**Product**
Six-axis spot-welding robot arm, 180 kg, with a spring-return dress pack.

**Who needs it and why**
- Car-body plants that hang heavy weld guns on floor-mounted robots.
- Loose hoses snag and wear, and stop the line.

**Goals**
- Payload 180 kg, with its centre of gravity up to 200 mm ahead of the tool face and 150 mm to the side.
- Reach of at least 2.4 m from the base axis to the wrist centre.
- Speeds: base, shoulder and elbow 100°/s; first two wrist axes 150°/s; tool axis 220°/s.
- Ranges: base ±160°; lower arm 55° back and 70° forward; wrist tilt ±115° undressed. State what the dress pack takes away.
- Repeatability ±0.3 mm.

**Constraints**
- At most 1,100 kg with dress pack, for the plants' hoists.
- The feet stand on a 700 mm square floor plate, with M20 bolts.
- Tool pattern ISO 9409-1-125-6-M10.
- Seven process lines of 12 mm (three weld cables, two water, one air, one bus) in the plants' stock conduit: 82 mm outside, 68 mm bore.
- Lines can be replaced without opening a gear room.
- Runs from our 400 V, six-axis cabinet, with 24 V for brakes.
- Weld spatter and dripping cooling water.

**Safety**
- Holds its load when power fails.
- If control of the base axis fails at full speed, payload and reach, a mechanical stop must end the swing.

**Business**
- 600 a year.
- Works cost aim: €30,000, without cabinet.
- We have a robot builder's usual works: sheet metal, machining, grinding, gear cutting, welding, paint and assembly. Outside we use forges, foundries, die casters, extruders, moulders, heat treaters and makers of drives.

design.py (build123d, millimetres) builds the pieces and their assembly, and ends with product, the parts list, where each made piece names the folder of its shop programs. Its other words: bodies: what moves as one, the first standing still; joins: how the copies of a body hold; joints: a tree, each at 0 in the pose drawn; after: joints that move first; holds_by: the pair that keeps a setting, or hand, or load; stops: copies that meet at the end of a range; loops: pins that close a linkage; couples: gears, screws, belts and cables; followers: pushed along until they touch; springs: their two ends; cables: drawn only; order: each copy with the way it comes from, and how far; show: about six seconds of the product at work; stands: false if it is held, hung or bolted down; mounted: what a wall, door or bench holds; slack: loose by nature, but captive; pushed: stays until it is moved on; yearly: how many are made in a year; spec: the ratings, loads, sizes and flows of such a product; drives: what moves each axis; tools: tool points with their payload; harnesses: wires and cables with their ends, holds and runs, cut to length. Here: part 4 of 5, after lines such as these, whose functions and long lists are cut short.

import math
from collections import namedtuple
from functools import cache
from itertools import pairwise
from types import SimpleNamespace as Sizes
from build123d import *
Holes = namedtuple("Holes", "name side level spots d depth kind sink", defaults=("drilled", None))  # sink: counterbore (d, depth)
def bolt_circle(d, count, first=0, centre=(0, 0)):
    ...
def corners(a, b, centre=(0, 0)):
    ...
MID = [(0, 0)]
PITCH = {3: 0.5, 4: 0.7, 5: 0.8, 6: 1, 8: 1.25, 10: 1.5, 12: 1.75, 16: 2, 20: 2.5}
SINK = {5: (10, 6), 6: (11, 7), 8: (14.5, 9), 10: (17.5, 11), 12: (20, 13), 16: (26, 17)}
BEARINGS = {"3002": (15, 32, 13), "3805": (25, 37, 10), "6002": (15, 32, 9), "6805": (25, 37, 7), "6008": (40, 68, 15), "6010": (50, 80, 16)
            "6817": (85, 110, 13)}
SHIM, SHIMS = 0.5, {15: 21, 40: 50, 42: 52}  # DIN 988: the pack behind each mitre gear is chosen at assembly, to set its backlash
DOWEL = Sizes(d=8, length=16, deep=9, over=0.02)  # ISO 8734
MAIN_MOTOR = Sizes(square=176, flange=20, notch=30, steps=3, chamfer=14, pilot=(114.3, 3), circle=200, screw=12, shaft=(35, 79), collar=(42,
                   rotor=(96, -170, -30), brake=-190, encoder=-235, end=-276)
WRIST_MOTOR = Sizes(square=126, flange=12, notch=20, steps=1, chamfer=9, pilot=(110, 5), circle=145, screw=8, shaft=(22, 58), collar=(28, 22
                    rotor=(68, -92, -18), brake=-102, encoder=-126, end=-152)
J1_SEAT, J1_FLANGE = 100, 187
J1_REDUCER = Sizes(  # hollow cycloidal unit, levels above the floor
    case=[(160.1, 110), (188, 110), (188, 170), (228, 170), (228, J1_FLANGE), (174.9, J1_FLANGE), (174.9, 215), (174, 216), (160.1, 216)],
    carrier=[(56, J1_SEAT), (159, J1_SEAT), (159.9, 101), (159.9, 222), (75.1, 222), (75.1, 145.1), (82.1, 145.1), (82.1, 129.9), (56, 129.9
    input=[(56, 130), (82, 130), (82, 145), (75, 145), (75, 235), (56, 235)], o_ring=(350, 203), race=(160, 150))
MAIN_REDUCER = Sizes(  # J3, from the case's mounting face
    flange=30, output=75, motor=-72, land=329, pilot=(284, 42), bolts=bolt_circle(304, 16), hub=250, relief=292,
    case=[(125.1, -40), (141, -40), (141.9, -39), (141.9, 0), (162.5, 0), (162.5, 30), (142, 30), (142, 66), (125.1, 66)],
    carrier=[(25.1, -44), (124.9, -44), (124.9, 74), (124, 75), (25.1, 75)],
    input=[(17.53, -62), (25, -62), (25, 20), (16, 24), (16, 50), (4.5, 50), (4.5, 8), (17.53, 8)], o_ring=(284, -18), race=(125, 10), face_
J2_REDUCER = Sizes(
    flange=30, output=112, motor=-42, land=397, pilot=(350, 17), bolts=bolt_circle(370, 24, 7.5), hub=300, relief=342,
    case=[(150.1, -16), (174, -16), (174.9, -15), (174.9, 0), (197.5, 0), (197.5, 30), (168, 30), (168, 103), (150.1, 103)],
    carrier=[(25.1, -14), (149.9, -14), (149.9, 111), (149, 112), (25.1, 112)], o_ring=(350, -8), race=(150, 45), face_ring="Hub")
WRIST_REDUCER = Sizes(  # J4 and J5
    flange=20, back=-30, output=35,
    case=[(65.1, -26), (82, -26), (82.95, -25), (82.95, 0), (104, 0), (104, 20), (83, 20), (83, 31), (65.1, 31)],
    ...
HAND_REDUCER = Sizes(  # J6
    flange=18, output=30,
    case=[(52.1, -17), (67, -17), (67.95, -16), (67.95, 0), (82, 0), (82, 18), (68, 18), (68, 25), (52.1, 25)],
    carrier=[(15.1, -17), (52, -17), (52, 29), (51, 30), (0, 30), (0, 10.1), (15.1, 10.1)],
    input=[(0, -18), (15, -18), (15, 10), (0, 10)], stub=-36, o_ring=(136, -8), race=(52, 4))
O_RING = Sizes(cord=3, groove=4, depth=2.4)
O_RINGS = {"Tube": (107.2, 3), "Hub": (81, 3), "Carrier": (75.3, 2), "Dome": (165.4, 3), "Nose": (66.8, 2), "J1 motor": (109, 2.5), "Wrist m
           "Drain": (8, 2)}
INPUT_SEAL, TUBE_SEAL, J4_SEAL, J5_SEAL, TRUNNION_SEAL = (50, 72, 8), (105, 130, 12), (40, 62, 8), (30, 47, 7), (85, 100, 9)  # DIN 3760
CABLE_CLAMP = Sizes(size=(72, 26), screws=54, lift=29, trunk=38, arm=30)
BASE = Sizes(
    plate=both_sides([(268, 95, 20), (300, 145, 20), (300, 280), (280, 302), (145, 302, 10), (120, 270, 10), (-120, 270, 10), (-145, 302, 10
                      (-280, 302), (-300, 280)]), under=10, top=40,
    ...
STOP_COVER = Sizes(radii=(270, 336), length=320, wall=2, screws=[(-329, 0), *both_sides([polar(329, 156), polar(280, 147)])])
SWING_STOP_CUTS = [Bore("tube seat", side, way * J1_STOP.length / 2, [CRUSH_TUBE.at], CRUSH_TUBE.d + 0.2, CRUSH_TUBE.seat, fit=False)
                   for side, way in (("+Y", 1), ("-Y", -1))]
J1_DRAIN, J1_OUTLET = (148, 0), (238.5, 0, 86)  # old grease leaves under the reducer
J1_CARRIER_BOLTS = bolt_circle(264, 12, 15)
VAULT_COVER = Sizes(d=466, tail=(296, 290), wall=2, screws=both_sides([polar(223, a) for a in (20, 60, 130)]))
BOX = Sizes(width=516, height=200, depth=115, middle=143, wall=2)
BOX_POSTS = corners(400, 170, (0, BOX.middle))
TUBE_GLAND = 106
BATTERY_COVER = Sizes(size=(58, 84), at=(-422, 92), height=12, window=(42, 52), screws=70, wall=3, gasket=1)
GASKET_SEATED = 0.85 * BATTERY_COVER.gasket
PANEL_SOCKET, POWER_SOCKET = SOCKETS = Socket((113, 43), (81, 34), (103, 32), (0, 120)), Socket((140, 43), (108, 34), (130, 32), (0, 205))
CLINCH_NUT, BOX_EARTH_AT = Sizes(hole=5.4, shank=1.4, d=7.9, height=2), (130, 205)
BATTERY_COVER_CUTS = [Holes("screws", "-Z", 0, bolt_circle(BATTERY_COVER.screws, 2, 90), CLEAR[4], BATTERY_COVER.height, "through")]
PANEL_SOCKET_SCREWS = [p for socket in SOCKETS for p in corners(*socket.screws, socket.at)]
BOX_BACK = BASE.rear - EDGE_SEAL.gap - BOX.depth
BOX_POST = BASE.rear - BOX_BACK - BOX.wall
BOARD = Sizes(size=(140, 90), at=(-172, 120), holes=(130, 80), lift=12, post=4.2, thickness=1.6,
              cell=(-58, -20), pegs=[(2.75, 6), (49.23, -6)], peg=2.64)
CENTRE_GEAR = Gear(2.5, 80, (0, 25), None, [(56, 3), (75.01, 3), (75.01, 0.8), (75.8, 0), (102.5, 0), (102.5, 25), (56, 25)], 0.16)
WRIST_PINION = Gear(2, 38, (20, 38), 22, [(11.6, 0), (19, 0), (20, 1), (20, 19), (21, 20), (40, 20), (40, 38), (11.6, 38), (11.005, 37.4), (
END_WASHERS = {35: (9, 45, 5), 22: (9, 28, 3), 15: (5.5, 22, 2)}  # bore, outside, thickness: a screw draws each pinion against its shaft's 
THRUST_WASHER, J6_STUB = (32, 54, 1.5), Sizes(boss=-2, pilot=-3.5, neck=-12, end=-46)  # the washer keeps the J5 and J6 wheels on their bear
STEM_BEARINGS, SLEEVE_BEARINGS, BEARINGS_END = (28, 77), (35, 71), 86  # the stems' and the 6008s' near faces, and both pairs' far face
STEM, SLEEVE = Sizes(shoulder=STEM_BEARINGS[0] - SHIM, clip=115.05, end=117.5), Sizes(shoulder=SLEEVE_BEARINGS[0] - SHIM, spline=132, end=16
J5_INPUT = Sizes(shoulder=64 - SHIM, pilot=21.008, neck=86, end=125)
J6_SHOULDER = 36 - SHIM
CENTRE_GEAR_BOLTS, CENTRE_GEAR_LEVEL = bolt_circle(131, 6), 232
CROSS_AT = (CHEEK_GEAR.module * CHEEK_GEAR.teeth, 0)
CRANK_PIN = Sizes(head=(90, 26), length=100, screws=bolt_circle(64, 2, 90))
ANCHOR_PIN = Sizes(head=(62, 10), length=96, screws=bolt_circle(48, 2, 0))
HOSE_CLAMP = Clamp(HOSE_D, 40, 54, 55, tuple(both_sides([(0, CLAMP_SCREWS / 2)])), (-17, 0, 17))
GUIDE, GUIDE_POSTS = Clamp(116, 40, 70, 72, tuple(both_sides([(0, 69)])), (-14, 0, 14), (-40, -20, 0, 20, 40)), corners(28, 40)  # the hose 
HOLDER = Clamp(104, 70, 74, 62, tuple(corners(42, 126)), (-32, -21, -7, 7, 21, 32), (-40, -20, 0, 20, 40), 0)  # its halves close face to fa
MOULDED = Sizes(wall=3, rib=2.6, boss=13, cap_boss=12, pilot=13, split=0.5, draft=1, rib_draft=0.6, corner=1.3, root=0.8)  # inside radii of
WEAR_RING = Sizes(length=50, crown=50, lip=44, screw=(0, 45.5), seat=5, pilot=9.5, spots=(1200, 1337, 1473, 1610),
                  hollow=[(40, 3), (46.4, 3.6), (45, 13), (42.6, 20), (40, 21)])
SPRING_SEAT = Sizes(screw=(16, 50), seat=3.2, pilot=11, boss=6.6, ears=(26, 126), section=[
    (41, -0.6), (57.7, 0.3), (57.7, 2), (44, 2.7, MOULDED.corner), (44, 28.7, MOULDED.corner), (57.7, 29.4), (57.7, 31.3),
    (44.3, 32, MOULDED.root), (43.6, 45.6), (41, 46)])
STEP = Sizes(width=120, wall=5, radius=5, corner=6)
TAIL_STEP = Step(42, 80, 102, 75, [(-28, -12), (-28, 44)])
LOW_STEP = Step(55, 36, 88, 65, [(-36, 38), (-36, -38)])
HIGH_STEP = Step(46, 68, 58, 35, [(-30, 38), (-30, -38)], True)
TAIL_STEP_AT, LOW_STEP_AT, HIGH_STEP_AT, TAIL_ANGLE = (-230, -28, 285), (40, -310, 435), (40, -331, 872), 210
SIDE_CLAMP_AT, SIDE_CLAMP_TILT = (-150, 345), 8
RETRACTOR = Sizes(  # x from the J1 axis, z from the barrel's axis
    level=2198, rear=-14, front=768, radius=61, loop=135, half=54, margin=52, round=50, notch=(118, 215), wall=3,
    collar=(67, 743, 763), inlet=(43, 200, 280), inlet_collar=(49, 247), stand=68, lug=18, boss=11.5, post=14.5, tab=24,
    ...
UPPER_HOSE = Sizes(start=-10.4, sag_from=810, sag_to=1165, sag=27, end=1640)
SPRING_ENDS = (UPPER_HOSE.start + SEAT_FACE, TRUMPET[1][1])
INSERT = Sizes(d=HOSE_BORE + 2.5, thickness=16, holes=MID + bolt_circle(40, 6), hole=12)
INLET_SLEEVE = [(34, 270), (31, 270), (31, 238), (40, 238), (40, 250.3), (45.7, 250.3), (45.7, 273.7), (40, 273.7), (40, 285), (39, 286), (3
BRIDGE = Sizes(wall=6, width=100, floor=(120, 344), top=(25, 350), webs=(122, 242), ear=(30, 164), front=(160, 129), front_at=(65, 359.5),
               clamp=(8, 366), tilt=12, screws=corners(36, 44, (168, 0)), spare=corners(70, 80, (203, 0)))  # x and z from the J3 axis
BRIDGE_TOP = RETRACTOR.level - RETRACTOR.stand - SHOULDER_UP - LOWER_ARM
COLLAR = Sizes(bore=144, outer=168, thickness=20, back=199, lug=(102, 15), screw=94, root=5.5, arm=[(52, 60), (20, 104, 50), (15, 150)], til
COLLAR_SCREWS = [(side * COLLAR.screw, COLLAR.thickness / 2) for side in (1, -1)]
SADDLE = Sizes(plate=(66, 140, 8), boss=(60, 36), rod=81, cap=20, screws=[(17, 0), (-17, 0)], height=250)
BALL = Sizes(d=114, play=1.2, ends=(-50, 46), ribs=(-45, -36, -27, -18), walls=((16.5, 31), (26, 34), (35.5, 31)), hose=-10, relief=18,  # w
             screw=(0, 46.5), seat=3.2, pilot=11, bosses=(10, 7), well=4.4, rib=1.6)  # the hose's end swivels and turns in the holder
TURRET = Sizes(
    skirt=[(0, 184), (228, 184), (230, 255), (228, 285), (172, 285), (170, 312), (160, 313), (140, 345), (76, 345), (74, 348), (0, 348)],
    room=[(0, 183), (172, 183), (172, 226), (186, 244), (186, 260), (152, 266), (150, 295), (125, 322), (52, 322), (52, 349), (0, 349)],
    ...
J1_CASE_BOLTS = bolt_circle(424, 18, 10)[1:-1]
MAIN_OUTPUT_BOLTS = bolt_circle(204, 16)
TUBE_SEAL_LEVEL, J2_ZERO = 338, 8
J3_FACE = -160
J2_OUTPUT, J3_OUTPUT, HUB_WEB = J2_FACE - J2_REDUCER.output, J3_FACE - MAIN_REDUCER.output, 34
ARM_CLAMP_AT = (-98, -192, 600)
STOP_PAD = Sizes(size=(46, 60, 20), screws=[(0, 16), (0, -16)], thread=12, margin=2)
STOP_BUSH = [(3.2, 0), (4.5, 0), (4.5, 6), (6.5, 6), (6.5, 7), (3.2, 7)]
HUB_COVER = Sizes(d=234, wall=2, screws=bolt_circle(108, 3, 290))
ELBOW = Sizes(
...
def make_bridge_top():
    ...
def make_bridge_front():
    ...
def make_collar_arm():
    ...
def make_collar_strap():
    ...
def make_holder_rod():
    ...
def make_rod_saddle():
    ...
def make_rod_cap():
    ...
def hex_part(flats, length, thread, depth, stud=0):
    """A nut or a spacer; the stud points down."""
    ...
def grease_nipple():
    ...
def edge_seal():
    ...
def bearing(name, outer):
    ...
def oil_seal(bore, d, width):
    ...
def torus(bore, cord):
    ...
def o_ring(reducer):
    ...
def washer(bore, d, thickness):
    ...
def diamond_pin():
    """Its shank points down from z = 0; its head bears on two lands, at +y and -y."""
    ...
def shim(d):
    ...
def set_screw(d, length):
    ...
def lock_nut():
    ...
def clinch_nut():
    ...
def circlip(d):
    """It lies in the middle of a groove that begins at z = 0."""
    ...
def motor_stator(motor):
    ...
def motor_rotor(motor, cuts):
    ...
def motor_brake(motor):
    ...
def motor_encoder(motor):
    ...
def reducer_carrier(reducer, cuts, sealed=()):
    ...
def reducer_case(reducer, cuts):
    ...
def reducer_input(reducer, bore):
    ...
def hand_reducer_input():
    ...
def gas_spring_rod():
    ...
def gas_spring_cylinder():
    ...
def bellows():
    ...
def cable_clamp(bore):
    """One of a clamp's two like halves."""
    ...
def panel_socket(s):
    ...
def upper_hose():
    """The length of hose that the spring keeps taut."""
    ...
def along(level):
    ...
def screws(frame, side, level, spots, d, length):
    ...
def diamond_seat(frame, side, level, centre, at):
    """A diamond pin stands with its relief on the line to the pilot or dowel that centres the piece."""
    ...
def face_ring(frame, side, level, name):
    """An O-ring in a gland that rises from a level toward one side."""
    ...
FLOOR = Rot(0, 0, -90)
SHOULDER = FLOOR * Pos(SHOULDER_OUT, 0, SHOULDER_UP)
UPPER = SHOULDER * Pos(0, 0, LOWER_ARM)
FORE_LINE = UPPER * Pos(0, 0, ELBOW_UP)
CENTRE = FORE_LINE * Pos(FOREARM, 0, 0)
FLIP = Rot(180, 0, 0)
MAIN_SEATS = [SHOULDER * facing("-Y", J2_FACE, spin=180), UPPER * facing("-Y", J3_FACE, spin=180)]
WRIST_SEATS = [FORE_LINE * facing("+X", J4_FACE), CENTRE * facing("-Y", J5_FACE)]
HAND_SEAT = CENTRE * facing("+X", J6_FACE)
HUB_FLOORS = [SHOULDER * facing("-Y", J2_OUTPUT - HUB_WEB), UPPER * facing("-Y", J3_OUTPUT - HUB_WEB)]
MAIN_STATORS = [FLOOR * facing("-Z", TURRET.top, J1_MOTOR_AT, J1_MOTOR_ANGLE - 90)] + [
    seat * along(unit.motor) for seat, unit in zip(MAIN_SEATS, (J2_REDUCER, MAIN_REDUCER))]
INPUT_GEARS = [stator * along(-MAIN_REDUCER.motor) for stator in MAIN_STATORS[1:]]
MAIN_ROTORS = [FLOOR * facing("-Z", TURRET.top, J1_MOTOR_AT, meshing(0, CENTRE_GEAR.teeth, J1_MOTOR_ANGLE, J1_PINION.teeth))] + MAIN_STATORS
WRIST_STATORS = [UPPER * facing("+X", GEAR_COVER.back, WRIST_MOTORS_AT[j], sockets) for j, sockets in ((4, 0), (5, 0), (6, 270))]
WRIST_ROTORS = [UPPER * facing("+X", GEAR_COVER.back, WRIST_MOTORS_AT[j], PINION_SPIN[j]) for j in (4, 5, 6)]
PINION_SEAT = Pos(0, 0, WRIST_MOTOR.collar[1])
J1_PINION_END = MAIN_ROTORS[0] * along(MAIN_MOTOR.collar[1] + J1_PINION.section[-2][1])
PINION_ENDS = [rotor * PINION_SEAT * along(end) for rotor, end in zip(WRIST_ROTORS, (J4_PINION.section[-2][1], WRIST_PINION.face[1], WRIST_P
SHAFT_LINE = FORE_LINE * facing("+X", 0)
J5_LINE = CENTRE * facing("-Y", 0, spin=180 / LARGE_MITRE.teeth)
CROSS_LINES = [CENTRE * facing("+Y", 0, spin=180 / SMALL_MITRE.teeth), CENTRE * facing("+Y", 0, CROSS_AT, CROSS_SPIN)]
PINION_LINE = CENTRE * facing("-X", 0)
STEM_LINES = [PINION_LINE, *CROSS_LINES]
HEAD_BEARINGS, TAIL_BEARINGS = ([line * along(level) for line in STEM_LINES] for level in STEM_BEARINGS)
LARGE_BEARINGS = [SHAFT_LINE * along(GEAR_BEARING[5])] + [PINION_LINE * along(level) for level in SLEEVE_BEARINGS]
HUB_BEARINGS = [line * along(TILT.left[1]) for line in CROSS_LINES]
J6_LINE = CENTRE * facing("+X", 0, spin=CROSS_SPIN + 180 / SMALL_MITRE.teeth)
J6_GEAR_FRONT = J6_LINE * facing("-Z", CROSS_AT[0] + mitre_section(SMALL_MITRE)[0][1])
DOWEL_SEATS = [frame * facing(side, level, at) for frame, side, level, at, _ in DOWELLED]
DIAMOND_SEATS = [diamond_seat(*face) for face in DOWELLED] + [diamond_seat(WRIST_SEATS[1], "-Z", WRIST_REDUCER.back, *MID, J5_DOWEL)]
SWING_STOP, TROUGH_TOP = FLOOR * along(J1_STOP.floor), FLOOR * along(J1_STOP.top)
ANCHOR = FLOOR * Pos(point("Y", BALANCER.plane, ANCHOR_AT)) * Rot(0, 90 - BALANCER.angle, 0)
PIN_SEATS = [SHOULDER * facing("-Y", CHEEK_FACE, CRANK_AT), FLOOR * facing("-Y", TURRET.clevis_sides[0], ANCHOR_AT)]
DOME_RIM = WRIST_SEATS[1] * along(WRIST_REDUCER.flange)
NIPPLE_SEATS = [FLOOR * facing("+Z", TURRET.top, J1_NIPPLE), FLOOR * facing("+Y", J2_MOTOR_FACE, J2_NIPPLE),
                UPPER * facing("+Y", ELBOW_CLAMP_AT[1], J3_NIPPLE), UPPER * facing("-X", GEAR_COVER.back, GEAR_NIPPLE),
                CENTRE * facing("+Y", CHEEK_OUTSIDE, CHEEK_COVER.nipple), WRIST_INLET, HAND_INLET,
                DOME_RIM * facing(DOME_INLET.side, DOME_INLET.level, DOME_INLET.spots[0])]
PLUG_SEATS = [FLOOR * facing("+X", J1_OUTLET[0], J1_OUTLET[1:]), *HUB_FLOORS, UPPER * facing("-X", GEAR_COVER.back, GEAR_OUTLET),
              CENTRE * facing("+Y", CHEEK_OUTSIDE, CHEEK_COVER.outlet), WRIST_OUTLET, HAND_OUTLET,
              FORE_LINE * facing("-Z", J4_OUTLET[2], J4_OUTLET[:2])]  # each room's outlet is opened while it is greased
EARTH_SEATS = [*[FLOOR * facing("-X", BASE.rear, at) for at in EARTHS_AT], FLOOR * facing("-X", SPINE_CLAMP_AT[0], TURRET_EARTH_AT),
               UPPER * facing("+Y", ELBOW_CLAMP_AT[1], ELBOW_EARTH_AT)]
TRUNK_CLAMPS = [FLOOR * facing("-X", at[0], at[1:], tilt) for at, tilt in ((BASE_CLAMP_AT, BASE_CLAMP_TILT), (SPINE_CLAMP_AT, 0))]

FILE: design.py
LOOM_CLAMPS = [SHOULDER * facing("-X", ARM_CLAMP_AT[0], ARM_CLAMP_AT[1:]), UPPER * facing("+Y", ELBOW_CLAMP_AT[1], ELBOW_CLAMP_AT[::2])]
BOX_PLACE = FLOOR * facing("+X", BOX_BACK, (0, BOX.middle))
CLAMP_TOP = along(2 * CABLE_CLAMP.lift) * FLIP
BATTERY_HATCH = FLOOR * facing("-Y", -BOX.width / 2, BATTERY_COVER.at)

STEPS = [FLOOR * facing("+Z", TAIL_STEP_AT[2], TAIL_STEP_AT[:2], TAIL_ANGLE), SHOULDER * facing("-Y", LOW_STEP_AT[1], LOW_STEP_AT[::2], -90),
         SHOULDER * facing("-Y", HIGH_STEP_AT[1], HIGH_STEP_AT[::2], 90)]
SHELVES = [place * Pos(step.clamp, 0, step.rise) for place, step in zip(STEPS, (TAIL_STEP, LOW_STEP, HIGH_STEP))]
HOSE_CLAMPS = [face * Pos(0, 0, HOSE_CLAMP.foot) for face in (
    SHELVES[0], FLOOR * facing("-Y", TURRET.clevis_sides[0], SIDE_CLAMP_AT, SIDE_CLAMP_TILT), SHELVES[1] * Rot(0, 0, 180),
    UPPER * facing("+X", BRIDGE.top[1], BRIDGE.clamp, BRIDGE.tilt))]
NUT_PLATES = {0: STEP.wall, 2: STEP.wall, 3: BRIDGE.wall}
HOSE_GUIDE = SHELVES[2] * Pos(0, 0, GUIDE.foot)
BARREL = FLOOR * Pos(0, 0, RETRACTOR.level)
INLET = BARREL * facing("+X", 0, (2 * RETRACTOR.loop, 0))
RING_HALVES = [BARREL * Pos(x, 0, -UPPER_HOSE.sag) * Rot(half, 0, 0) for x in WEAR_RING.spots for half in (90, 270)]
SEAT_HALVES = [BARREL * Pos(UPPER_HOSE.start, 0, 0) * Rot(half, 0, 0) for half in (0, 180)]
COLLAR_BACK = CENTRE * facing("+X", COLLAR.back, spin=-COLLAR.tilt)
HOLDER_MIDDLE = COLLAR_BACK * Plane((-SADDLE.rod, SADDLE.height, COLLAR.thickness / 2), WAYS["+Z"], WAYS["+X"]).location
BALL_HALVES = [HOLDER_MIDDLE * Rot(half, 0, 0) for half in (90, 270)]

RELIEFS = [INLET * along(INLET_SLEEVE[-1][1] - INSERT.thickness), HOLDER_MIDDLE * facing("+X", BALL.relief)]

if __name__ == "__main__":
    main_stator, main_rotor = motor_stator(MAIN_MOTOR), motor_rotor(MAIN_MOTOR, MAIN_SHAFT_END)
    main_brake, main_encoder = motor_brake(MAIN_MOTOR), motor_encoder(MAIN_MOTOR)
    wrist_stator, wrist_rotor = motor_stator(WRIST_MOTOR), motor_rotor(WRIST_MOTOR, WRIST_SHAFT_END)
    wrist_brake, wrist_encoder = motor_brake(WRIST_MOTOR), motor_encoder(WRIST_MOTOR)
    wrist_case = reducer_case(WRIST_REDUCER, WRIST_CASE_HOLES)
    wrist_carrier = reducer_carrier(WRIST_REDUCER, WRIST_CARRIER_HOLES, [WRIST_REDUCER.output, WRIST_REDUCER.back])
    main_input, wrist_input = reducer_input(MAIN_REDUCER, bore=35), reducer_input(WRIST_REDUCER, bore=40)
    wrist_pinion, cheek_gear, mitre_shaft, coupling = make_wrist_pinion(), make_cheek_gear(), make_mitre_shaft(), make_spline_coupling()
    hub_cover, stop_pad, diamond = make_hub_cover(), make_stop_pad(), diamond_pin()
    clamp_foot, clamp_cap, guide_half = make_clamp_foot(), make_clamp_cap(), make_guide_half()
    ring_half, seat_half, ball_half = make_wear_ring_half(), make_spring_seat_half(), make_ball_sleeve_half()
    bridge_web, strain_relief, nipple, dowel = make_bridge_web(), make_strain_relief(), grease_nipple(), washer(0, DOWEL.d + DOWEL.over, DOWEL.length)
    assembly = Compound(children=[
        # base
        FLOOR * make_base(),  # Base-1
        FLOOR * make_cable_tube(),  # Cable tube-1
        FLOOR * facing("-Z", BASE.under) * make_vault_cover(),  # Vault cover-1
        *screws(FLOOR, "-Z", BASE.under - VAULT_COVER.wall, VAULT_COVER.screws, 5, 12),  # Vault cover screw
        SWING_STOP * make_swing_stop(),  # Swing stop-1
        *[SWING_STOP * facing(seat.side, seat.level, seat.spots[0]) * make_crush_tube() for seat in SWING_STOP_CUTS],  # Crush tube
        TROUGH_TOP * make_stop_cover(),  # Stop cover-1
        *screws(TROUGH_TOP, "+Z", STOP_COVER.wall, STOP_COVER.screws, 5, 12),  # Stop cover screw
        BOX_PLACE * make_connector_box(),  # Connector box-1
        BOX_PLACE * edge_seal(),  # Edge seal-1
        *[FLOOR * facing("-X", BASE.rear, spot) * hex_part(10, BOX_POST, 6, 16, 9) for spot in BOX_POSTS],  # Box post
        *screws(FLOOR, "-X", BOX_BACK, BOX_POSTS, 6, 12),  # Box screw
        *[s for seat in EARTH_SEATS for s in screws(seat, "+Z", 0.7, MID, 6, 10)],  # Earth screw
        *[seat * washer(6.4, 11, 0.7) for seat in EARTH_SEATS],  # Earth washer
        FLOOR * facing("+X", BOX_BACK + BOX.wall, BOX_EARTH_AT) * washer(4.3, 8, 0.5),  # Box earth washer-1
        *screws(FLOOR, "+X", BOX_BACK + BOX.wall + 0.5, [BOX_EARTH_AT], 4, 6),  # Box earth screw
        FLOOR * facing("-X", BOX_BACK, BOX_EARTH_AT) * clinch_nut(),  # Clinch nut-1
        *[FLOOR * facing("+X", BOX_BACK + BOX.wall, at) * clinch_nut() for at in PANEL_SOCKET_SCREWS],  # Clinch nut
        *[BATTERY_HATCH * facing("-Z", -BOX.wall, at) * clinch_nut() for at in BATTERY_COVER_CUTS[0].spots],  # Clinch nut
        FLOOR * facing("-X", BOX_BACK, PANEL_SOCKET.at) * panel_socket(PANEL_SOCKET),  # Panel socket-1
        FLOOR * facing("-X", BOX_BACK, POWER_SOCKET.at) * panel_socket(POWER_SOCKET),  # Power socket-1
        *screws(FLOOR, "-X", BOX_BACK - PANEL_SOCKET.thickness, PANEL_SOCKET_SCREWS, 4, 8),  # Socket screw
        FLOOR * facing("+X", BOX_BACK + BOARD.lift, BOARD.at) * make_battery_board(),  # Battery board-1
        *[FLOOR * facing("+X", BOX_BACK, spot) * turned(tube(3, BOARD.post, 0, BOARD.lift)) for spot in corners(*BOARD.holes, BOARD.at)],  # Board standoff
        *screws(FLOOR, "+X", BOX_BACK + BOARD.lift + BOARD.thickness, corners(*BOARD.holes, BOARD.at), 3, 8),  # Board screw
        BATTERY_HATCH * make_battery_gasket(),  # Battery gasket-1
        BATTERY_HATCH * along(GASKET_SEATED) * make_battery_cover(),  # Battery cover-1
        *screws(BATTERY_HATCH, "+Z", GASKET_SEATED + BATTERY_COVER.height, BATTERY_COVER_CUTS[0].spots, 4, 20),  # Battery cover screw
        # reducers
        FLOOR * reducer_case(J1_REDUCER, J1_CASE_HOLES),  # J1 reducer case-1
        FLOOR * reducer_carrier(J1_REDUCER, J1_CARRIER_HOLES),  # J1 reducer carrier-1
        FLOOR * turned(J1_REDUCER.input, J1_INPUT_HOLES),  # J1 reducer input-1
        FLOOR * along(J1_REDUCER.o_ring[1]) * o_ring(J1_REDUCER),  # J1 O-ring-1
        *screws(FLOOR, "+Z", J1_CARRIER_HOLES[0].level - SINK[16][1], J1_CARRIER_BOLTS, 16, 130),  # J1 carrier screw
        *screws(FLOOR, "+Z", TURRET.screw_seat, J1_CASE_BOLTS, 12, 45),  # J1 case screw
        MAIN_SEATS[0] * reducer_case(J2_REDUCER, J2_CASE_HOLES),  # J2 reducer case-1
        MAIN_SEATS[0] * reducer_carrier(J2_REDUCER, J2_CARRIER_HOLES, [J2_REDUCER.output]),  # J2 reducer carrier-1
        INPUT_GEARS[0] * main_input,  # J2 reducer input-1
        MAIN_SEATS[0] * along(J2_REDUCER.o_ring[1]) * o_ring(J2_REDUCER),  # J2 O-ring-1
        *screws(MAIN_SEATS[0], "+Z", J2_REDUCER.flange - SINK[12][1], J2_REDUCER.bolts, 12, 35),  # J2 case screw
        MAIN_SEATS[1] * reducer_case(MAIN_REDUCER, MAIN_CASE_HOLES),  # Main reducer case-1
        MAIN_SEATS[1] * reducer_carrier(MAIN_REDUCER, MAIN_CARRIER_HOLES, [MAIN_REDUCER.output]),  # Main reducer carrier-1
        INPUT_GEARS[1] * main_input,  # Main reducer input-1
        MAIN_SEATS[1] * along(MAIN_REDUCER.o_ring[1]) * o_ring(MAIN_REDUCER),  # Main O-ring-1
        *screws(MAIN_SEATS[1], "+Z", MAIN_REDUCER.flange, MAIN_REDUCER.bolts, 12, 50),  # Main case screw
        *[stator * along(12) * oil_seal(*INPUT_SEAL) for stator in MAIN_STATORS[1:]],  # Input oil seal
        *[s for floor in HUB_FLOORS for s in screws(floor, "+Z", -SINK[16][1], MAIN_OUTPUT_BOLTS, 16, 40)],  # Main carrier screw
        *[s for seat in INPUT_GEARS for s in screws(seat, "+Z", MAIN_REDUCER.input[4][1], MID, 8, 60)],  # Input gear screw
        *[seat * wrist_case for seat in WRIST_SEATS],  # Wrist reducer case
        *[seat * wrist_carrier for seat in WRIST_SEATS],  # Wrist reducer carrier
        *[place * wrist_input for place in (WRIST_SEATS[0], J5_LINE * along(-J5_FACE))],  # Wrist reducer input
        *[seat * along(WRIST_REDUCER.o_ring[1]) * o_ring(WRIST_REDUCER) for seat in WRIST_SEATS],  # Wrist O-ring
        *screws(WRIST_SEATS[0], "+Z", WRIST_REDUCER.flange - SINK[8][1], WRIST_CASE_BOLTS, 8, 35),  # J4 case screw
        *screws(WRIST_SEATS[1], "+Z", WRIST_REDUCER.flange - SINK[8][1], WRIST_CASE_BOLTS, 8, 25),  # Wrist case screw
        *screws(WRIST_SEATS[0], "-Z", WRIST_REDUCER.back + SINK[10][1], WRIST_CARRIER_BOLTS, 10, 70),  # J4 carrier screw
        *screws(WRIST_SEATS[1], "+Z", WRIST_REDUCER.output - SINK[10][1], J5_CARRIER_BOLTS, 10, 70),  # J5 carrier screw
        *screws(WRIST_SEATS[1], "+Z", WRIST_REDUCER.output - SINK[10][1], J5_SHORT_BOLTS, 10, 65),  # J5 short screw
        *[seat * along(-DOWEL.deep) * dowel for seat in DOWEL_SEATS],  # Dowel
        *[seat * diamond for seat in DIAMOND_SEATS],  # Diamond pin
        HAND_SEAT * reducer_case(HAND_REDUCER, HAND_CASE_HOLES),  # J6 reducer case-1
        HAND_SEAT * reducer_carrier(HAND_REDUCER, HAND_CARRIER_HOLES + HAND_CARRIER_DOWELS),  # J6 reducer carrier-1
        J6_LINE * along(J6_FACE) * hand_reducer_input(),  # J6 reducer input-1
        HAND_SEAT * along(HAND_REDUCER.o_ring[1]) * o_ring(HAND_REDUCER),  # J6 O-ring-1
        *screws(HAND_SEAT, "+Z", HAND_REDUCER.flange - SINK[6][1], HAND_CASE_BOLTS, 6, 25),  # J6 case screw
        FLOOR * along(TUBE_GLAND) * torus(*O_RINGS["Tube"]),  # Tube O-ring-1
        *[face_ring(floor, "-Z", -HUB_WEB, "Hub") for floor in HUB_FLOORS],  # Hub O-ring
        face_ring(WRIST_SEATS[0], "-Z", WRIST_REDUCER.output, "Carrier"),  # Carrier O-ring-1
        face_ring(WRIST_SEATS[1], "+Z", WRIST_REDUCER.back, "Carrier"),  # Carrier O-ring-2
        WRIST_SEATS[1] * along(WRIST_REDUCER.flange + O_RING.groove / 2) * torus(*O_RINGS["Dome"]),  # Dome O-ring-1
        CENTRE * facing("+X", NOSE_GLAND.level) * torus(*O_RINGS["Nose"]),  # Nose O-ring-1
        face_ring(FLOOR * Pos(*J1_DRAIN), "+Z", J1_SEAT, "Drain"),  # Drain O-ring-1
        # motors
        face_ring(MAIN_STATORS[0], "+Z", MAIN_MOTOR.pilot[1], "J1 motor"),  # J1 motor O-ring-1
        *[face_ring(place, "+Z", WRIST_MOTOR.pilot[1], "Wrist motor") for place in WRIST_STATORS],  # Wrist motor O-ring
        *[place * main_stator for place in MAIN_STATORS[::2]],  # Main motor stator
        *[place * main_rotor for place in MAIN_ROTORS[::2]],  # Main motor rotor
        *[place * main_brake for place in MAIN_STATORS[::2]],  # Main motor brake
        *[place * main_encoder for place in MAIN_STATORS[::2]],  # Main motor encoder
        MAIN_STATORS[1] * main_stator,  # J2 motor stator-1
        MAIN_ROTORS[1] * main_rotor,  # J2 motor rotor-1
        MAIN_STATORS[1] * main_brake,  # J2 motor brake-1
        MAIN_STATORS[1] * main_encoder,  # J2 motor encoder-1
        *[s for place in MAIN_STATORS for s in screws(place, "-Z", -MAIN_MOTOR.flange, bolt_circle(MAIN_MOTOR.circle, 4, 45), 12, 40)],  # Main motor screw
        *[place * wrist_stator for place in WRIST_STATORS],  # Wrist motor stator
        *[place * wrist_rotor for place in WRIST_ROTORS],  # Wrist motor rotor
        *[place * wrist_brake for place in WRIST_STATORS],  # Wrist motor brake
        *[place * wrist_encoder for place in WRIST_STATORS],  # Wrist motor encoder
        *screws(UPPER, "-X", GEAR_COVER.back - WRIST_MOTOR.flange, WRIST_MOTOR_BOLTS, 8, 30),  # Wrist motor screw
        # turret and lower arm
        FLOOR * make_turret(),  # Turret-1
        FLOOR * along(CENTRE_GEAR_LEVEL) * make_centre_gear(),  # Centre gear-1
        *screws(FLOOR, "+Z", CENTRE_GEAR_LEVEL + CENTRE_GEAR.face[1] - SINK[8][1], CENTRE_GEAR_BOLTS, 8, 25),  # Centre gear screw
        MAIN_ROTORS[0] * along(MAIN_MOTOR.collar[1]) * make_j1_pinion(),  # J1 pinion-1
        J1_PINION_END * washer(*END_WASHERS[35]),  # J1 pinion washer-1
        *screws(J1_PINION_END, "+Z", END_WASHERS[35][2], MID, 8, 45),  # J1 pinion screw
        FLOOR * facing("-Z", TUBE_SEAL_LEVEL) * oil_seal(*TUBE_SEAL),  # Tube oil seal-1
        SHOULDER * make_lower_arm(),  # Lower arm-1
        *[floor * hub_cover for floor in HUB_FLOORS],  # Hub cover
        *[s for floor in HUB_FLOORS for s in screws(floor, "+Z", HUB_COVER.wall, HUB_COVER.screws, 10, 16)],  # Hub cover screw
        *[SHOULDER * face * stop_pad for face in STOP_FACES],  # Stop pad
        *[SHOULDER * face * Pos(*at) * turned(STOP_BUSH) for face in STOP_FACES for at in STOP_PAD.screws],  # Stop pad bush
        *[s for face in STOP_FACES for s in screws(SHOULDER * face, "+Z", STOP_BUSH[-1][1], STOP_PAD.screws, 6, 16)],  # Stop pad screw
        *[seat * nipple for seat in NIPPLE_SEATS],  # Grease nipple
        *[seat * along(-0.5) * set_screw(10, 10) for seat in PLUG_SEATS],  # Grease plug
        ANCHOR * gas_spring_rod(),  # Gas spring rod-1
        ANCHOR * gas_spring_cylinder(),  # Gas spring cylinder-1
        ANCHOR * bellows(),  # Bellows-1
        PIN_SEATS[0] * make_crank_pin(),  # Crank pin-1
        PIN_SEATS[1] * make_anchor_pin(),  # Anchor pin-1
        *screws(PIN_SEATS[0], "+Z", CRANK_PIN.head[1] - SINK[6][1], CRANK_PIN.screws, 6, 30),  # Crank pin screw
        *screws(PIN_SEATS[1], "+Z", ANCHOR_PIN.head[1] - SINK[6][1], ANCHOR_PIN.screws, 6, 16),  # Anchor pin screw
        *[place * cable_clamp(CABLE_CLAMP.trunk) for place in TRUNK_CLAMPS],  # Trunk clamp
        *[place * cable_clamp(CABLE_CLAMP.arm) for place in LOOM_CLAMPS],  # Loom clamp
        *[place * CLAMP_TOP * cable_clamp(CABLE_CLAMP.trunk) for place in TRUNK_CLAMPS],  # Trunk clamp cap
        *[place * CLAMP_TOP * cable_clamp(CABLE_CLAMP.arm) for place in LOOM_CLAMPS],  # Loom clamp cap
        *[s for place in TRUNK_CLAMPS + LOOM_CLAMPS for s in screws(place, "+Z", 2 * CABLE_CLAMP.lift, bolt_circle(CABLE_CLAMP.screws, 2), 6, 70)],  # Cable clamp screw
        # elbow
        UPPER * make_elbow_housing(),  # Elbow housing-1
        UPPER * facing("-X", ELBOW_BOX_FRONT, ELBOW_BOX.middle) * make_elbow_box(),  # Elbow box-1
        *screws(UPPER, "-Y", J3_FACE - ELBOW_BOX.wall, ELBOW_BOX_SCREWS, 5, 10),  # Elbow box screw
        *screws(UPPER, "+Y", ELBOW.side + ELBOW_BOX.wall, ELBOW_BOX_SCREWS, 5, 10),  # Elbow box screw
        UPPER * make_gear_cover(),  # Gear cover-1
        *screws(UPPER, "-X", GEAR_COVER.back + SINK[6][1], GEAR_COVER.screws, 6, 25),  # Gear cover screw
        WRIST_ROTORS[0] * PINION_SEAT * make_j4_pinion(),  # J4 pinion-1
        WRIST_ROTORS[1] * PINION_SEAT * wrist_pinion,  # Wrist pinion-1
        WRIST_ROTORS[2] * PINION_SEAT * along(WRIST_PINION.face[1]) * FLIP * wrist_pinion,  # Wrist pinion-2
        *[end * washer(*END_WASHERS[22]) for end in PINION_ENDS],  # Pinion washer
        *screws(PINION_ENDS[0], "+Z", END_WASHERS[22][2], MID, 8, 50),  # J4 pinion screw
        *[s for end in PINION_ENDS[1:] for s in screws(end, "+Z", END_WASHERS[22][2], MID, 8, 20)],  # Wrist pinion screw
        SHAFT_LINE * along(GEAR_LEVEL[4]) * make_j4_gear(),  # J4 gear-1
        SHAFT_LINE * along(GEAR_LEVEL[5]) * make_j5_gear(),  # J5 gear-1
        SHAFT_LINE * along(GEAR_LEVEL[6]) * FLIP * make_j6_gear(),  # J6 gear-1
        SHAFT_LINE * along(GEAR_BEARING[4]) * bearing("6010", False),  # Bearing 6010 inner-1
        SHAFT_LINE * along(GEAR_BEARING[4]) * bearing("6010", True),  # Bearing 6010 outer-1
        SHAFT_LINE * along(GEAR_BEARING[6]) * bearing("3805", False),  # Bearing 3805 inner-1
        SHAFT_LINE * along(GEAR_BEARING[6]) * bearing("3805", True),  # Bearing 3805 outer-1
        SHAFT_LINE * along(J4_CLIPS[50]) * circlip(50),  # Retaining clip 50-1
        SHAFT_LINE * along(J4_CLIPS[80]) * circlip(80),  # Retaining clip 80-1
        SHAFT_LINE * along(GEAR_LEVEL[6] - J6_STUB.boss) * washer(*THRUST_WASHER),  # Thrust washer-1
        *[place * bearing("6008", False) for place in LARGE_BEARINGS],  # Bearing 6008 inner
        *[place * bearing("6008", True) for place in LARGE_BEARINGS],  # Bearing 6008 outer
        # forearm
        FORE_LINE * make_forearm(),  # Forearm-1
        *screws(FORE_LINE, "-X", FOREARM_BOLT_SEAT, FOREARM_BOLTS, 10, 60),  # Forearm screw
        SHAFT_LINE * make_j4_shaft(),  # J4 shaft-1
        SHAFT_LINE * make_j5_shaft(),  # J5 shaft-1
        SHAFT_LINE * make_j6_shaft(),  # J6 shaft-1
        *[SHAFT_LINE * along(x) * coupling for x in (LONG_SHAFTS[6].start - COUPLING, LONG_SHAFTS[6].end)],  # Spline coupling
        SHAFT_LINE * along(SHAFT_SEALS[4]) * oil_seal(*J4_SEAL),  # J4 oil seal-1
        SHAFT_LINE * along(SHAFT_SEALS[5]) * oil_seal(*J5_SEAL),  # J5 oil seal-1
        # wrist
        CENTRE * make_wrist_body(),  # Wrist body-1
        PINION_LINE * make_large_mitre_gear(),  # Large mitre gear-1
        PINION_LINE * make_large_spacer(),  # Large spacer-1
        PINION_LINE * make_small_spacer(),  # Small spacer-1

        PINION_LINE * along(BEARINGS_END) * circlip(40),  # Retaining clip 40-1
        *[line * mitre_shaft for line in STEM_LINES],  # Mitre shaft
        *[line * along(STEM.clip) * circlip(14) for line in CROSS_LINES],  # Retaining clip 14
        J6_LINE * along(CROSS_AT[0]) * make_small_mitre_gear(),  # Small mitre gear-1
        J6_GEAR_FRONT * washer(*END_WASHERS[15]),  # Mitre gear washer-1
        *screws(J6_GEAR_FRONT, "+Z", END_WASHERS[15][2], MID, 5, 12),  # Mitre gear screw
        *[line * along(STEM.shoulder) * shim(15) for line in STEM_LINES],  # Shim 15
        J6_LINE * along(CROSS_AT[0] + J6_SHOULDER) * shim(15),  # Shim 15-4
        PINION_LINE * along(SLEEVE.shoulder) * shim(40),  # Shim 40-1
        J5_LINE * along(J5_INPUT.shoulder) * shim(42),  # Shim 42-1
        J5_LINE * make_j5_input_shaft(),  # J5 input shaft-1
        CENTRE * facing("+X", 0) * make_nose_cap(),  # Nose cap-1
        *screws(CENTRE, "+X", NOSE_CAP_CUTS[0].level, NOSE_SCREWS, 5, 14),  # Nose cap screw
        CENTRE * facing("+Y", 0) * make_trunnion_cartridge(),  # Trunnion cartridge-1
        *screws(CENTRE, "+Y", BEARINGS_END - SINK[5][1], TRUNNION_SCREWS, 5, 30),  # Trunnion screw
        CROSS_LINES[1] * make_bearing_cartridge(),  # Bearing cartridge-1
        *[place * bearing("3002", False) for place in HEAD_BEARINGS],  # Bearing 3002 inner
        *[place * bearing("3002", True) for place in HEAD_BEARINGS],  # Bearing 3002 outer
        *[place * bearing("6002", False) for place in TAIL_BEARINGS],  # Bearing 6002 inner
        *[place * bearing("6002", True) for place in TAIL_BEARINGS],  # Bearing 6002 outer
        *[line * along(CHEEK_GEAR_LEVEL) * cheek_gear for line in CROSS_LINES],  # Cheek gear
        *[place * bearing("6805", False) for place in HUB_BEARINGS],  # Bearing 6805 inner
        *[place * bearing("6805", True) for place in HUB_BEARINGS],  # Bearing 6805 outer
        CROSS_LINES[0] * along(TRUNNION_BEARING) * bearing("6817", False),  # Bearing 6817 inner-1
        CROSS_LINES[0] * along(TRUNNION_BEARING) * bearing("6817", True),  # Bearing 6817 outer-1
        CROSS_LINES[0] * along(TRUNNION_SEAL_LEVEL) * oil_seal(*TRUNNION_SEAL),  # Trunnion oil seal-1
        CENTRE * make_tilt_housing(),  # Tilt housing-1
        CENTRE * make_cheek_cover(),  # Cheek cover-1
        *screws(CENTRE, "+Y", TILT.left[1] + CHEEK_COVER.thickness - SINK[5][1], CHEEK_SCREWS, 5, 16),  # Cheek cover screw
        DOME_RIM * make_wrist_dome(),  # Wrist dome-1
        *screws(CENTRE, "+Y", TILT.right[1], DOME_SCREWS, 5, 55),  # Dome screw
        CENTRE * facing("+X", 0) * make_tool_flange(),  # Tool flange-1
        diamond_seat(HAND_SEAT, "+Z", HAND_REDUCER.output, *MID, FLANGE_DOWEL) * diamond,  # Flange dowel-1
        *screws(CENTRE, "+X", TOOL_FLANGE_CUTS[2].level - FLANGE_SINK[1], FLANGE_BOLTS, 10, 25),  # Tool flange screw
        # lower dress pack
        STEPS[0] * make_tail_bracket(),  # Tail bracket-1
        STEPS[1] * make_low_bracket(),  # Low bracket-1
        STEPS[2] * make_high_bracket(),  # High bracket-1
        *[s for place, step in zip(STEPS, (TAIL_STEP, LOW_STEP, HIGH_STEP)) for s in screws(place, "+Z", STEP.wall, step.screws, 8, 16)],  # Bracket screw
        *[HOSE_CLAMPS[k] * FLIP * clamp_foot for k in (0, 2)],  # Yellow clamp foot
        *[HOSE_CLAMPS[k] * clamp_cap for k in (0, 2)],  # Yellow clamp cap
        HOSE_CLAMPS[1] * FLIP * clamp_foot,  # Orange clamp foot-1
        HOSE_CLAMPS[1] * clamp_cap,  # Orange clamp cap-1
        HOSE_CLAMPS[3] * FLIP * clamp_foot,  # Green clamp foot-1
        HOSE_CLAMPS[3] * clamp_cap,  # Green clamp cap-1
        *[s for place in HOSE_CLAMPS for s in screws(place, "+Z", MOULDED.cap_boss, HOSE_CLAMP.screws, 6, 80)],  # Hose clamp screw
        *[HOSE_CLAMPS[k] * facing("-Z", -HOSE_CLAMP.foot - wall, at) * lock_nut() for k, wall in NUT_PLATES.items() for at in HOSE_CLAMP.screws],  # Lock nut
        *[place * guide_half for place in (HOSE_GUIDE * FLIP, HOSE_GUIDE)],  # Guide half
        *screws(HOSE_GUIDE, "-Z", -GUIDE.foot - STEP.wall, GUIDE_POSTS, 4.8, 16),  # Guide post screw
        *screws(HOSE_GUIDE, "+Z", MOULDED.cap_boss, GUIDE.screws, 6, 30),  # Guide screw
        *[HOSE_GUIDE * facing("-Z", -MOULDED.cap_boss, at) * hex_part(10, 5.2, 6, 5.2) for at in GUIDE.screws],  # Guide nut
        # retractor
        UPPER * along(ELBOW.top) * make_bridge_floor(),  # Bridge floor-1
        *[UPPER * facing("+X", x, (0, (ELBOW.top + BRIDGE_TOP) / 2)) * bridge_web for x in BRIDGE.webs],  # Bridge web
        UPPER * along(BRIDGE_TOP - BRIDGE.wall) * make_bridge_top(),  # Bridge top-1
        UPPER * facing("+X", BRIDGE.floor[1]) * make_bridge_front(),  # Bridge front-1
        *screws(UPPER, "+Z", ELBOW.top + BRIDGE.wall, BRIDGE.screws, 8, 20),  # Bridge screw
        BARREL * make_retractor_tray(),  # Retractor tray-1
        BARREL * make_retractor_lid(),  # Retractor lid-1
        *screws(BARREL, "+Z", RETRACTOR.lug, RETRACTOR.feet, 6, 100),  # Retractor foot screw
        *[BARREL * facing("-Z", -RETRACTOR.stand - BRIDGE.wall, at) * lock_nut() for at in RETRACTOR.feet],  # Lock nut
        *screws(BARREL, "+Z", RETRACTOR.lug, RETRACTOR.lugs, 4.8, 32),  # Retractor lid screw
        BARREL * facing("+X", 0) * make_trumpet(),  # Trumpet-1
        INLET * make_inlet_sleeve(),  # Inlet sleeve-1
        BARREL * upper_hose(),  # Upper hose-1
        BARREL * facing("+X", SPRING_ENDS[0]) * make_return_spring(),  # Return spring-1
        *[place * seat_half for place in SEAT_HALVES],  # Spring seat half
        *[s for place in SEAT_HALVES for s in screws(place, "+Z", SPRING_SEAT.seat, [SPRING_SEAT.screw], 2.9, 13)],  # Spring seat screw
        *[place * ring_half for place in RING_HALVES],  # Wear ring half
        *[s for place in RING_HALVES for s in screws(place, "+Z", WEAR_RING.seat, [WEAR_RING.screw], 2.9, 13)],  # Wear ring screw
        *[place * strain_relief for place in RELIEFS],  # Strain relief
        # hose holder at the flange
        COLLAR_BACK * make_collar_arm(),  # Collar arm-1
        COLLAR_BACK * Rot(0, 0, 180) * make_collar_strap(),  # Collar strap-1
        *screws(COLLAR_BACK, "-Y", -COLLAR.lug[1], COLLAR_SCREWS, 6, 30),  # Collar screw
        COLLAR_BACK * facing("+Y", COLLAR.arm[-1][1], (0, COLLAR.thickness / 2)) * make_holder_rod(),  # Holder rod-1
        HOLDER_MIDDLE * make_rod_saddle(),  # Rod saddle-1
        HOLDER_MIDDLE * make_rod_cap(),  # Rod cap-1
        *screws(HOLDER_MIDDLE, "+Z", SADDLE.rod + SADDLE.cap, SADDLE.screws, 8, 35),  # Rod cap screw
        HOLDER_MIDDLE * make_holder_foot(),  # Holder foot-1
        HOLDER_MIDDLE * FLIP * make_holder_cap(),  # Holder cap-1
        *screws(HOLDER_MIDDLE, "-Z", -MOULDED.cap_boss, HOLDER.screws, 6, 90),  # Holder screw
        *[HOLDER_MIDDLE * facing("+Z", HOLDER.foot + SADDLE.plate[2], at) * lock_nut() for at in HOLDER.screws],  # Lock nut
        *[place * ball_half for place in BALL_HALVES],  # Ball sleeve half
        *[s for place in BALL_HALVES for s in screws(place, "+Z", BALL.seat, [BALL.screw], 2.9, 13)],  # Ball sleeve screw
    ])


# ================================================================ product
def spot(frame, x=0, y=0, z=0):
    return [round(v, 3) for v in (frame * Pos(x, y, z)).position]


def way(frame, side):
    return [round(v, 6) for v in (frame * Pos(WAYS.get(side, side))).position - frame.position]


def copies(text):
    """Names of copies: "Dowel-1..3, Base-1" gives four."""
    names = []
    for item in text.split(","):
        name, numbers = item.strip().rsplit("-", 1)
        first, _, last = numbers.partition("..")
        names += [f"{name}-{k}" for k in range(int(first), int(last or first) + 1)]
    return names


def made(material, finish, *names):
    return {name: {"folder": name.lower().replace(" ", "_"), "material": material, "finish": finish} for name in names}


def bought(name, grams=None, finish="steel", material="steel", holes=(), **more):
    threads = [{"male": False, "d": h.d, "pitch": PITCH[h.d], "from": [*s, h.level], "to": [*s, h.level - int(h.side[0] + "1") * h.depth]}
               for h in holes for s in h.spots]
    threads += more.pop("threads", [])
    return {"bought": name, "finish": finish, "material": material, **({"grams": grams} if grams else {}), **({"threads": threads} if threads else {}), **more}


def stud(d, pitch, length):
    return [{"male": True, "d": d, "pitch": pitch, "from": [0, 0, 0], "to": [0, 0, -length]}]


GREY, ORANGE, SHELL, BLACK, GREEN, RED = "#b4b8c8 paint", "#e08a08 paint", "#a9bfc2 plastic", "#2b2b2b plastic", "#14764e plastic", "#e01010 plastic"
CLAMP_COLOURS = {"Yellow": "#c99d12", "Orange": "#c4700c", "Green": "#1c9a2c"}
MAIN_SERVO = "AC servo motor 176 square, 400 V 5.9 kW 28 N m 13 A, 4000 rpm, with 24 V 50 N m brake, absolute encoder and PTC thermal protector"
J2_SERVO = MAIN_SERVO.replace("50 N m", "75 N m")  # holds the arm at full lean even when the gas spring is empty
WRIST_SERVO = "AC servo motor 126 square, 400 V 2.8 kW 13.5 N m 7 A, 4000 rpm, with 24 V 16 N m brake, absolute encoder and PTC thermal protector"
J1_UNIT = "hollow cycloidal reducer 456, i = 81, 3136 N m, with main bearing"
J2_UNIT = "cycloidal reducer 395, i = 201, 7000 N m, with main bearing for a tilt of 15 kN m, 30 kN m for moments"
MAIN_UNIT = "cycloidal reducer 325, i = 201, 4900 N m, with main bearing for a tilt of 11 kN m, 22 kN m for moments"
WRIST_UNIT, J6_UNIT = "hollow cycloidal reducer 208, i = 67, 1225 N m, with main bearing", "cycloidal reducer 164, i = 49, 600 N m, with main bearing"
GAS_SPRING = "nitrogen gas spring, rod 56, stroke 160, 140 bar, 34 kN rising to 43 kN at 126 mm, with spherical plain bearings in its eyes"
CAP_SCREWS = {
    "Box": "M6x12", "Earth": "M6x10", "Box earth": "M4x6", "Socket": "M4x8", "Board": "M3x8", "Battery cover": "M4x20", "J1 carrier": "M16x130", "J1 case": "M12x45",
    "J2 case": "M12x35", "Main case": "M12x50", "Main carrier": "M16x40", "Input gear": "M8x60", "J1 pinion": "M8x45", "J4 pinion": "M8x50", "Wrist pinion": "M8x20",
    "J4 case": "M8x35", "Wrist case": "M8x25", "J4 carrier": "M10x70", "J5 carrier": "M10x70", "J5 short": "M10x65", "Mitre gear": "M5x12",
    "J6 case": "M6x25", "Main motor": "M12x40", "Wrist motor": "M8x30", "Centre gear": "M8x25", "Hub cover": "M10x16", "Vault cover": "M5x12", "Stop cover": "M5x12", "Stop pad": "M6x16",
    "Crank pin": "M6x30", "Anchor pin": "M6x16", "Cable clamp": "M6x70", "Elbow box": "M5x10", "Gear cover": "M6x25", "Forearm": "M10x60",
    "Nose cap": "M5x14", "Trunnion": "M5x30", "Cheek cover": "M5x16", "Dome": "M5x55", "Tool flange": "M10x25", "Bracket": "M8x16", "Hose clamp": "M6x80",
    "Guide": "M6x30", "Bridge": "M8x20", "Retractor foot": "M6x100", "Collar": "M6x30", "Rod cap": "M8x35", "Holder": "M6x90"}
# All are class 12.9, set with threadlocker, which also seals the threads that run through into a grease room.
# The heads of the input gear and trunnion screws and of J1's, J4's and J5's carrier screws stand in grease, and are bedded in anaerobic sealant

PIECES = {
    **made("ductile iron", GREY, "Base", "Turret", "Lower arm", "Elbow housing", "Wrist body", "Tilt housing"),
    **made("aluminium A356", GREY, "Forearm", "Wrist dome"),
    **made("aluminium 6061-T6", GREY, "Gear cover", "Cheek cover", "Battery cover"),
    **made("aluminium 6061-T6", "#949ca8 paint", "Rod saddle", "Rod cap"),
    **made("steel DC01", GREY, "Connector box", "Elbow box", "Hub cover", "Vault cover", "Stop cover"),
    **made("mild steel S235", GREY, "Tail bracket"),
    **made("mild steel S235", ORANGE, "Low bracket", "High bracket", "Bridge floor", "Bridge web", "Bridge top", "Bridge front"),
    **made("case-hardening steel 16MnCr5", "steel", "Large mitre gear", "Small mitre gear", "Mitre shaft", "J5 input shaft"),
    **made("alloy steel 42CrMo4", "steel", "Centre gear", "J1 pinion", "J4 pinion", "Wrist pinion", "J4 gear", "J5 gear", "J6 gear", "Cheek gear",
           "J4 shaft", "J5 shaft", "Spline coupling"),
    **made("structural steel S355", "steel", "J6 shaft", "Small spacer", "Large spacer"),
    **made("mild steel S235", "zinc steel", "Crush tube"),
    **made("alloy steel 42CrMo4", GREY, "Crank pin", "Anchor pin"),
    **made("alloy steel 42CrMo4", "zinc steel", "Tool flange", "Swing stop"),
    **made("steel C45", "blackened steel", "Cable tube", "Bearing cartridge", "Trunnion cartridge"),
    **made("steel C45", GREY, "Nose cap"),
    **made("structural steel S355", "#949ca8 paint", "Collar arm", "Collar strap", "Holder rod"),
    **made("spring steel", "steel", "Return spring"),
    **made("FR4", "green plastic", "Battery board"),
    **made("rubber NBR", "#8c909a rubber", "Stop pad"),
    **made("rubber NBR", "black rubber", "Battery gasket"),
    **made("rubber NBR", "#a8acb4 rubber", "Strain relief"),
    **made("PA6-GF30", SHELL, "Retractor tray", "Retractor lid"),
    **made("TPU", RED, "Wear ring half"),
    **made("PA6-GF30", RED, "Guide half"),
    **made("PA6-GF30", BLACK, "Spring seat half"),
    **made("PA6-GF30", GREEN, "Holder foot", "Holder cap"),
    **made("acetal (POM)", BLACK, "Trumpet", "Inlet sleeve"),
    **made("PA6-GF30", "#1c4a1e plastic", "Ball sleeve half"),
    **{f"{name} clamp {half}": {"folder": f"clamp_{half}", "material": "PA6-GF30", "finish": f"{colour} plastic"}
       for name, colour in CLAMP_COLOURS.items() for half in ("foot", "cap")},
    "Main motor stator": bought(MAIN_SERVO, 15500, GREY), "Main motor rotor": bought(MAIN_SERVO, 7000, holes=MAIN_SHAFT_END),
    "Main motor brake": bought(MAIN_SERVO, 4200, GREY), "Main motor encoder": bought(MAIN_SERVO, 1300, GREY, "aluminium"),
    "J2 motor stator": bought(J2_SERVO, 15500, GREY), "J2 motor rotor": bought(J2_SERVO, 7000, holes=MAIN_SHAFT_END),
    "J2 motor brake": bought(J2_SERVO, 5700, GREY), "J2 motor encoder": bought(J2_SERVO, 1300, GREY, "aluminium"),
    "Wrist motor stator": bought(WRIST_SERVO, 5600, GREY), "Wrist motor rotor": bought(WRIST_SERVO, 2400, holes=WRIST_SHAFT_END),
    "Wrist motor brake": bought(WRIST_SERVO, 1500, GREY), "Wrist motor encoder": bought(WRIST_SERVO, 500, GREY, "aluminium"),
    "J1 reducer case": bought(J1_UNIT, 28000, GREY, holes=J1_CASE_HOLES), "J1 reducer carrier": bought(J1_UNIT, 48000),
    "J1 reducer input": bought(J1_UNIT, 5500, holes=J1_INPUT_HOLES),
    "J2 reducer case": bought(J2_UNIT, 25000, GREY), "J2 reducer carrier": bought(J2_UNIT, 62000, holes=J2_CARRIER_HOLES),
    "J2 reducer input": bought(J2_UNIT, 900),
    "Main reducer case": bought(MAIN_UNIT, 15500, GREY), "Main reducer carrier": bought(MAIN_UNIT, 38000, holes=MAIN_CARRIER_HOLES),
    "Main reducer input": bought(MAIN_UNIT, 900),
    "Wrist reducer case": bought(WRIST_UNIT, 5200, GREY), "Wrist reducer carrier": bought(WRIST_UNIT, 4500), "Wrist reducer input": bought(WRIST_UNIT, 550),
    "J6 reducer case": bought(J6_UNIT, 2700, GREY), "J6 reducer carrier": bought(J6_UNIT, 2700, holes=HAND_CARRIER_HOLES),
    "J6 reducer input": bought(J6_UNIT, 180, holes=HAND_STUB_END),
    "Gas spring rod": bought(GAS_SPRING, 5500, GREY), "Gas spring cylinder": bought(GAS_SPRING, 8000, GREY),
    "Bellows": bought("rod bellows 94 x 200", None, "#c4c7d2 rubber", "rubber NBR"),
    "Upper hose": bought("corrugated PA12 conduit, nominal size 70, with its seven lines drawn in", 3600, BLACK, "PA12"),  # it bends, and is drawn rigid
    **{f"{name} O-ring": {"bought": f"ORING {unit.o_ring[0] - 2 * O_RING.depth:g}x{O_RING.cord}", "material": "rubber NBR"}
       for name, unit in (("J1", J1_REDUCER), ("J2", J2_REDUCER), ("Main", MAIN_REDUCER), ("Wrist", WRIST_REDUCER), ("J6", HAND_REDUCER))},
    **{f"{name} O-ring": {"bought": f"ORING {bore}x{cord}", "material": "rubber NBR"} for name, (bore, cord) in O_RINGS.items()},
    **{f"{name} oil seal": bought("shaft seal DIN 3760 A {}x{}x{}".format(*size), None, "black rubber", "rubber NBR")
       for name, size in (("Input", INPUT_SEAL), ("Tube", TUBE_SEAL), ("J4", J4_SEAL), ("J5", J5_SEAL), ("Trunnion", TRUNNION_SEAL))},
    "Edge seal": bought("push-on edge seal with sponge bulb for 2 mm sheet, joined to a frame", None, "#8c909a rubber", "rubber EPDM"),
    **{f"Bearing {name} {ring}": bought("double-row angular-contact " * (name in ("3002", "3805")) + f"ball bearing {name}-2RS C3")
       for name in BEARINGS for ring in ("inner", "outer")},
    **{f"Shim {d}": bought(f"shim ring DIN 988 {d}x{outside}x{SHIM}") for d, outside in SHIMS.items()},
    **{f"Retaining clip {d}": bought(f"circlip DIN {472 if c.groove > d else 471} {d}x{c.thickness}", material="spring steel", flexible=True)
       for d, c in CIRCLIPS.items()},
    "Thrust washer": bought("PTFE-faced thrust washer ISO 6525 {}x{}x{}".format(*THRUST_WASHER)),
    "Grease nipple": bought("grease nipple DIN 71412 A M10x1.5", finish="zinc steel", threads=stud(10, 1.5, 9)),
    "Grease plug": {"bought": "ISO4026 M10x10"}, "Lock nut": {"bought": "ISO7040 M6"},
    "J1 pinion washer": bought("shaft end washer 9x45x5"), "Pinion washer": bought("washer DIN 440 9x28x3"),
    "Mitre gear washer": bought("shaft end washer 5.5x22x2"),
    **{name: bought("diamond locating pin 8x16, hardened, with press-in shank") for name in ("Diamond pin", "Flange dowel")},
    "Dowel": bought("dowel pin ISO 8734 8x16"), "Stop pad bush": bought("flanged spacer bush 6.4x9x7"),
    "Clinch nut": bought("self-clinching nut M4 for 2 mm sheet", holes=[Holes("", "+Z", CLINCH_NUT.height, MID, 4, CLINCH_NUT.height + CLINCH_NUT.shank)]),
    "Box post": bought(f"hexagon spacer M6 x {BOX_POST}, male-female", finish="zinc steel", holes=[Holes("", "+Z", BOX_POST, MID, 6, 16)], threads=stud(6, 1, 9)),
    "Board standoff": {"bought": f"STANDOFF M3x{BOARD.lift}"}, "Earth washer": bought("serrated lock washer DIN 6798 A 6.4", material="spring steel"),
    "Box earth washer": bought("serrated lock washer DIN 6798 A 4.3", material="spring steel"),
    "Panel socket": bought("heavy-duty bulkhead socket 16B with gasket, 40 crimp contacts, 500 V 16 A", 220, "grey paint", "aluminium"),
    "Power socket": bought("heavy-duty modular bulkhead socket 24B with gasket, 690 V, 20 contacts 40 A, 12 of 10 A, 2 leading PE", 380, "grey paint", "aluminium"),
    **{f"{name} clamp{half}": bought(f"cable clamp block {bore}, {part}", None, BLACK, "PA6")
       for name, bore in (("Trunk", CABLE_CLAMP.trunk), ("Loom", CABLE_CLAMP.arm)) for half, part in (("", "foot"), (" cap", "cap"))},
    **{f"{name} screw": {"bought": f"ISO4762 {size}"} for name, size in CAP_SCREWS.items()},
    "Guide nut": {"bought": "ISO4032 M6"}, "Guide post screw": {"bought": "TAPPING 4.8x16"},
    "Retractor lid screw": {"bought": "TAPPING 4.8x32"}, **{f"{name} screw": {"bought": "TAPPING 2.9x13"} for name in ("Wear ring", "Spring seat", "Ball sleeve")}}

BODIES = {
    "base": "Base-1",
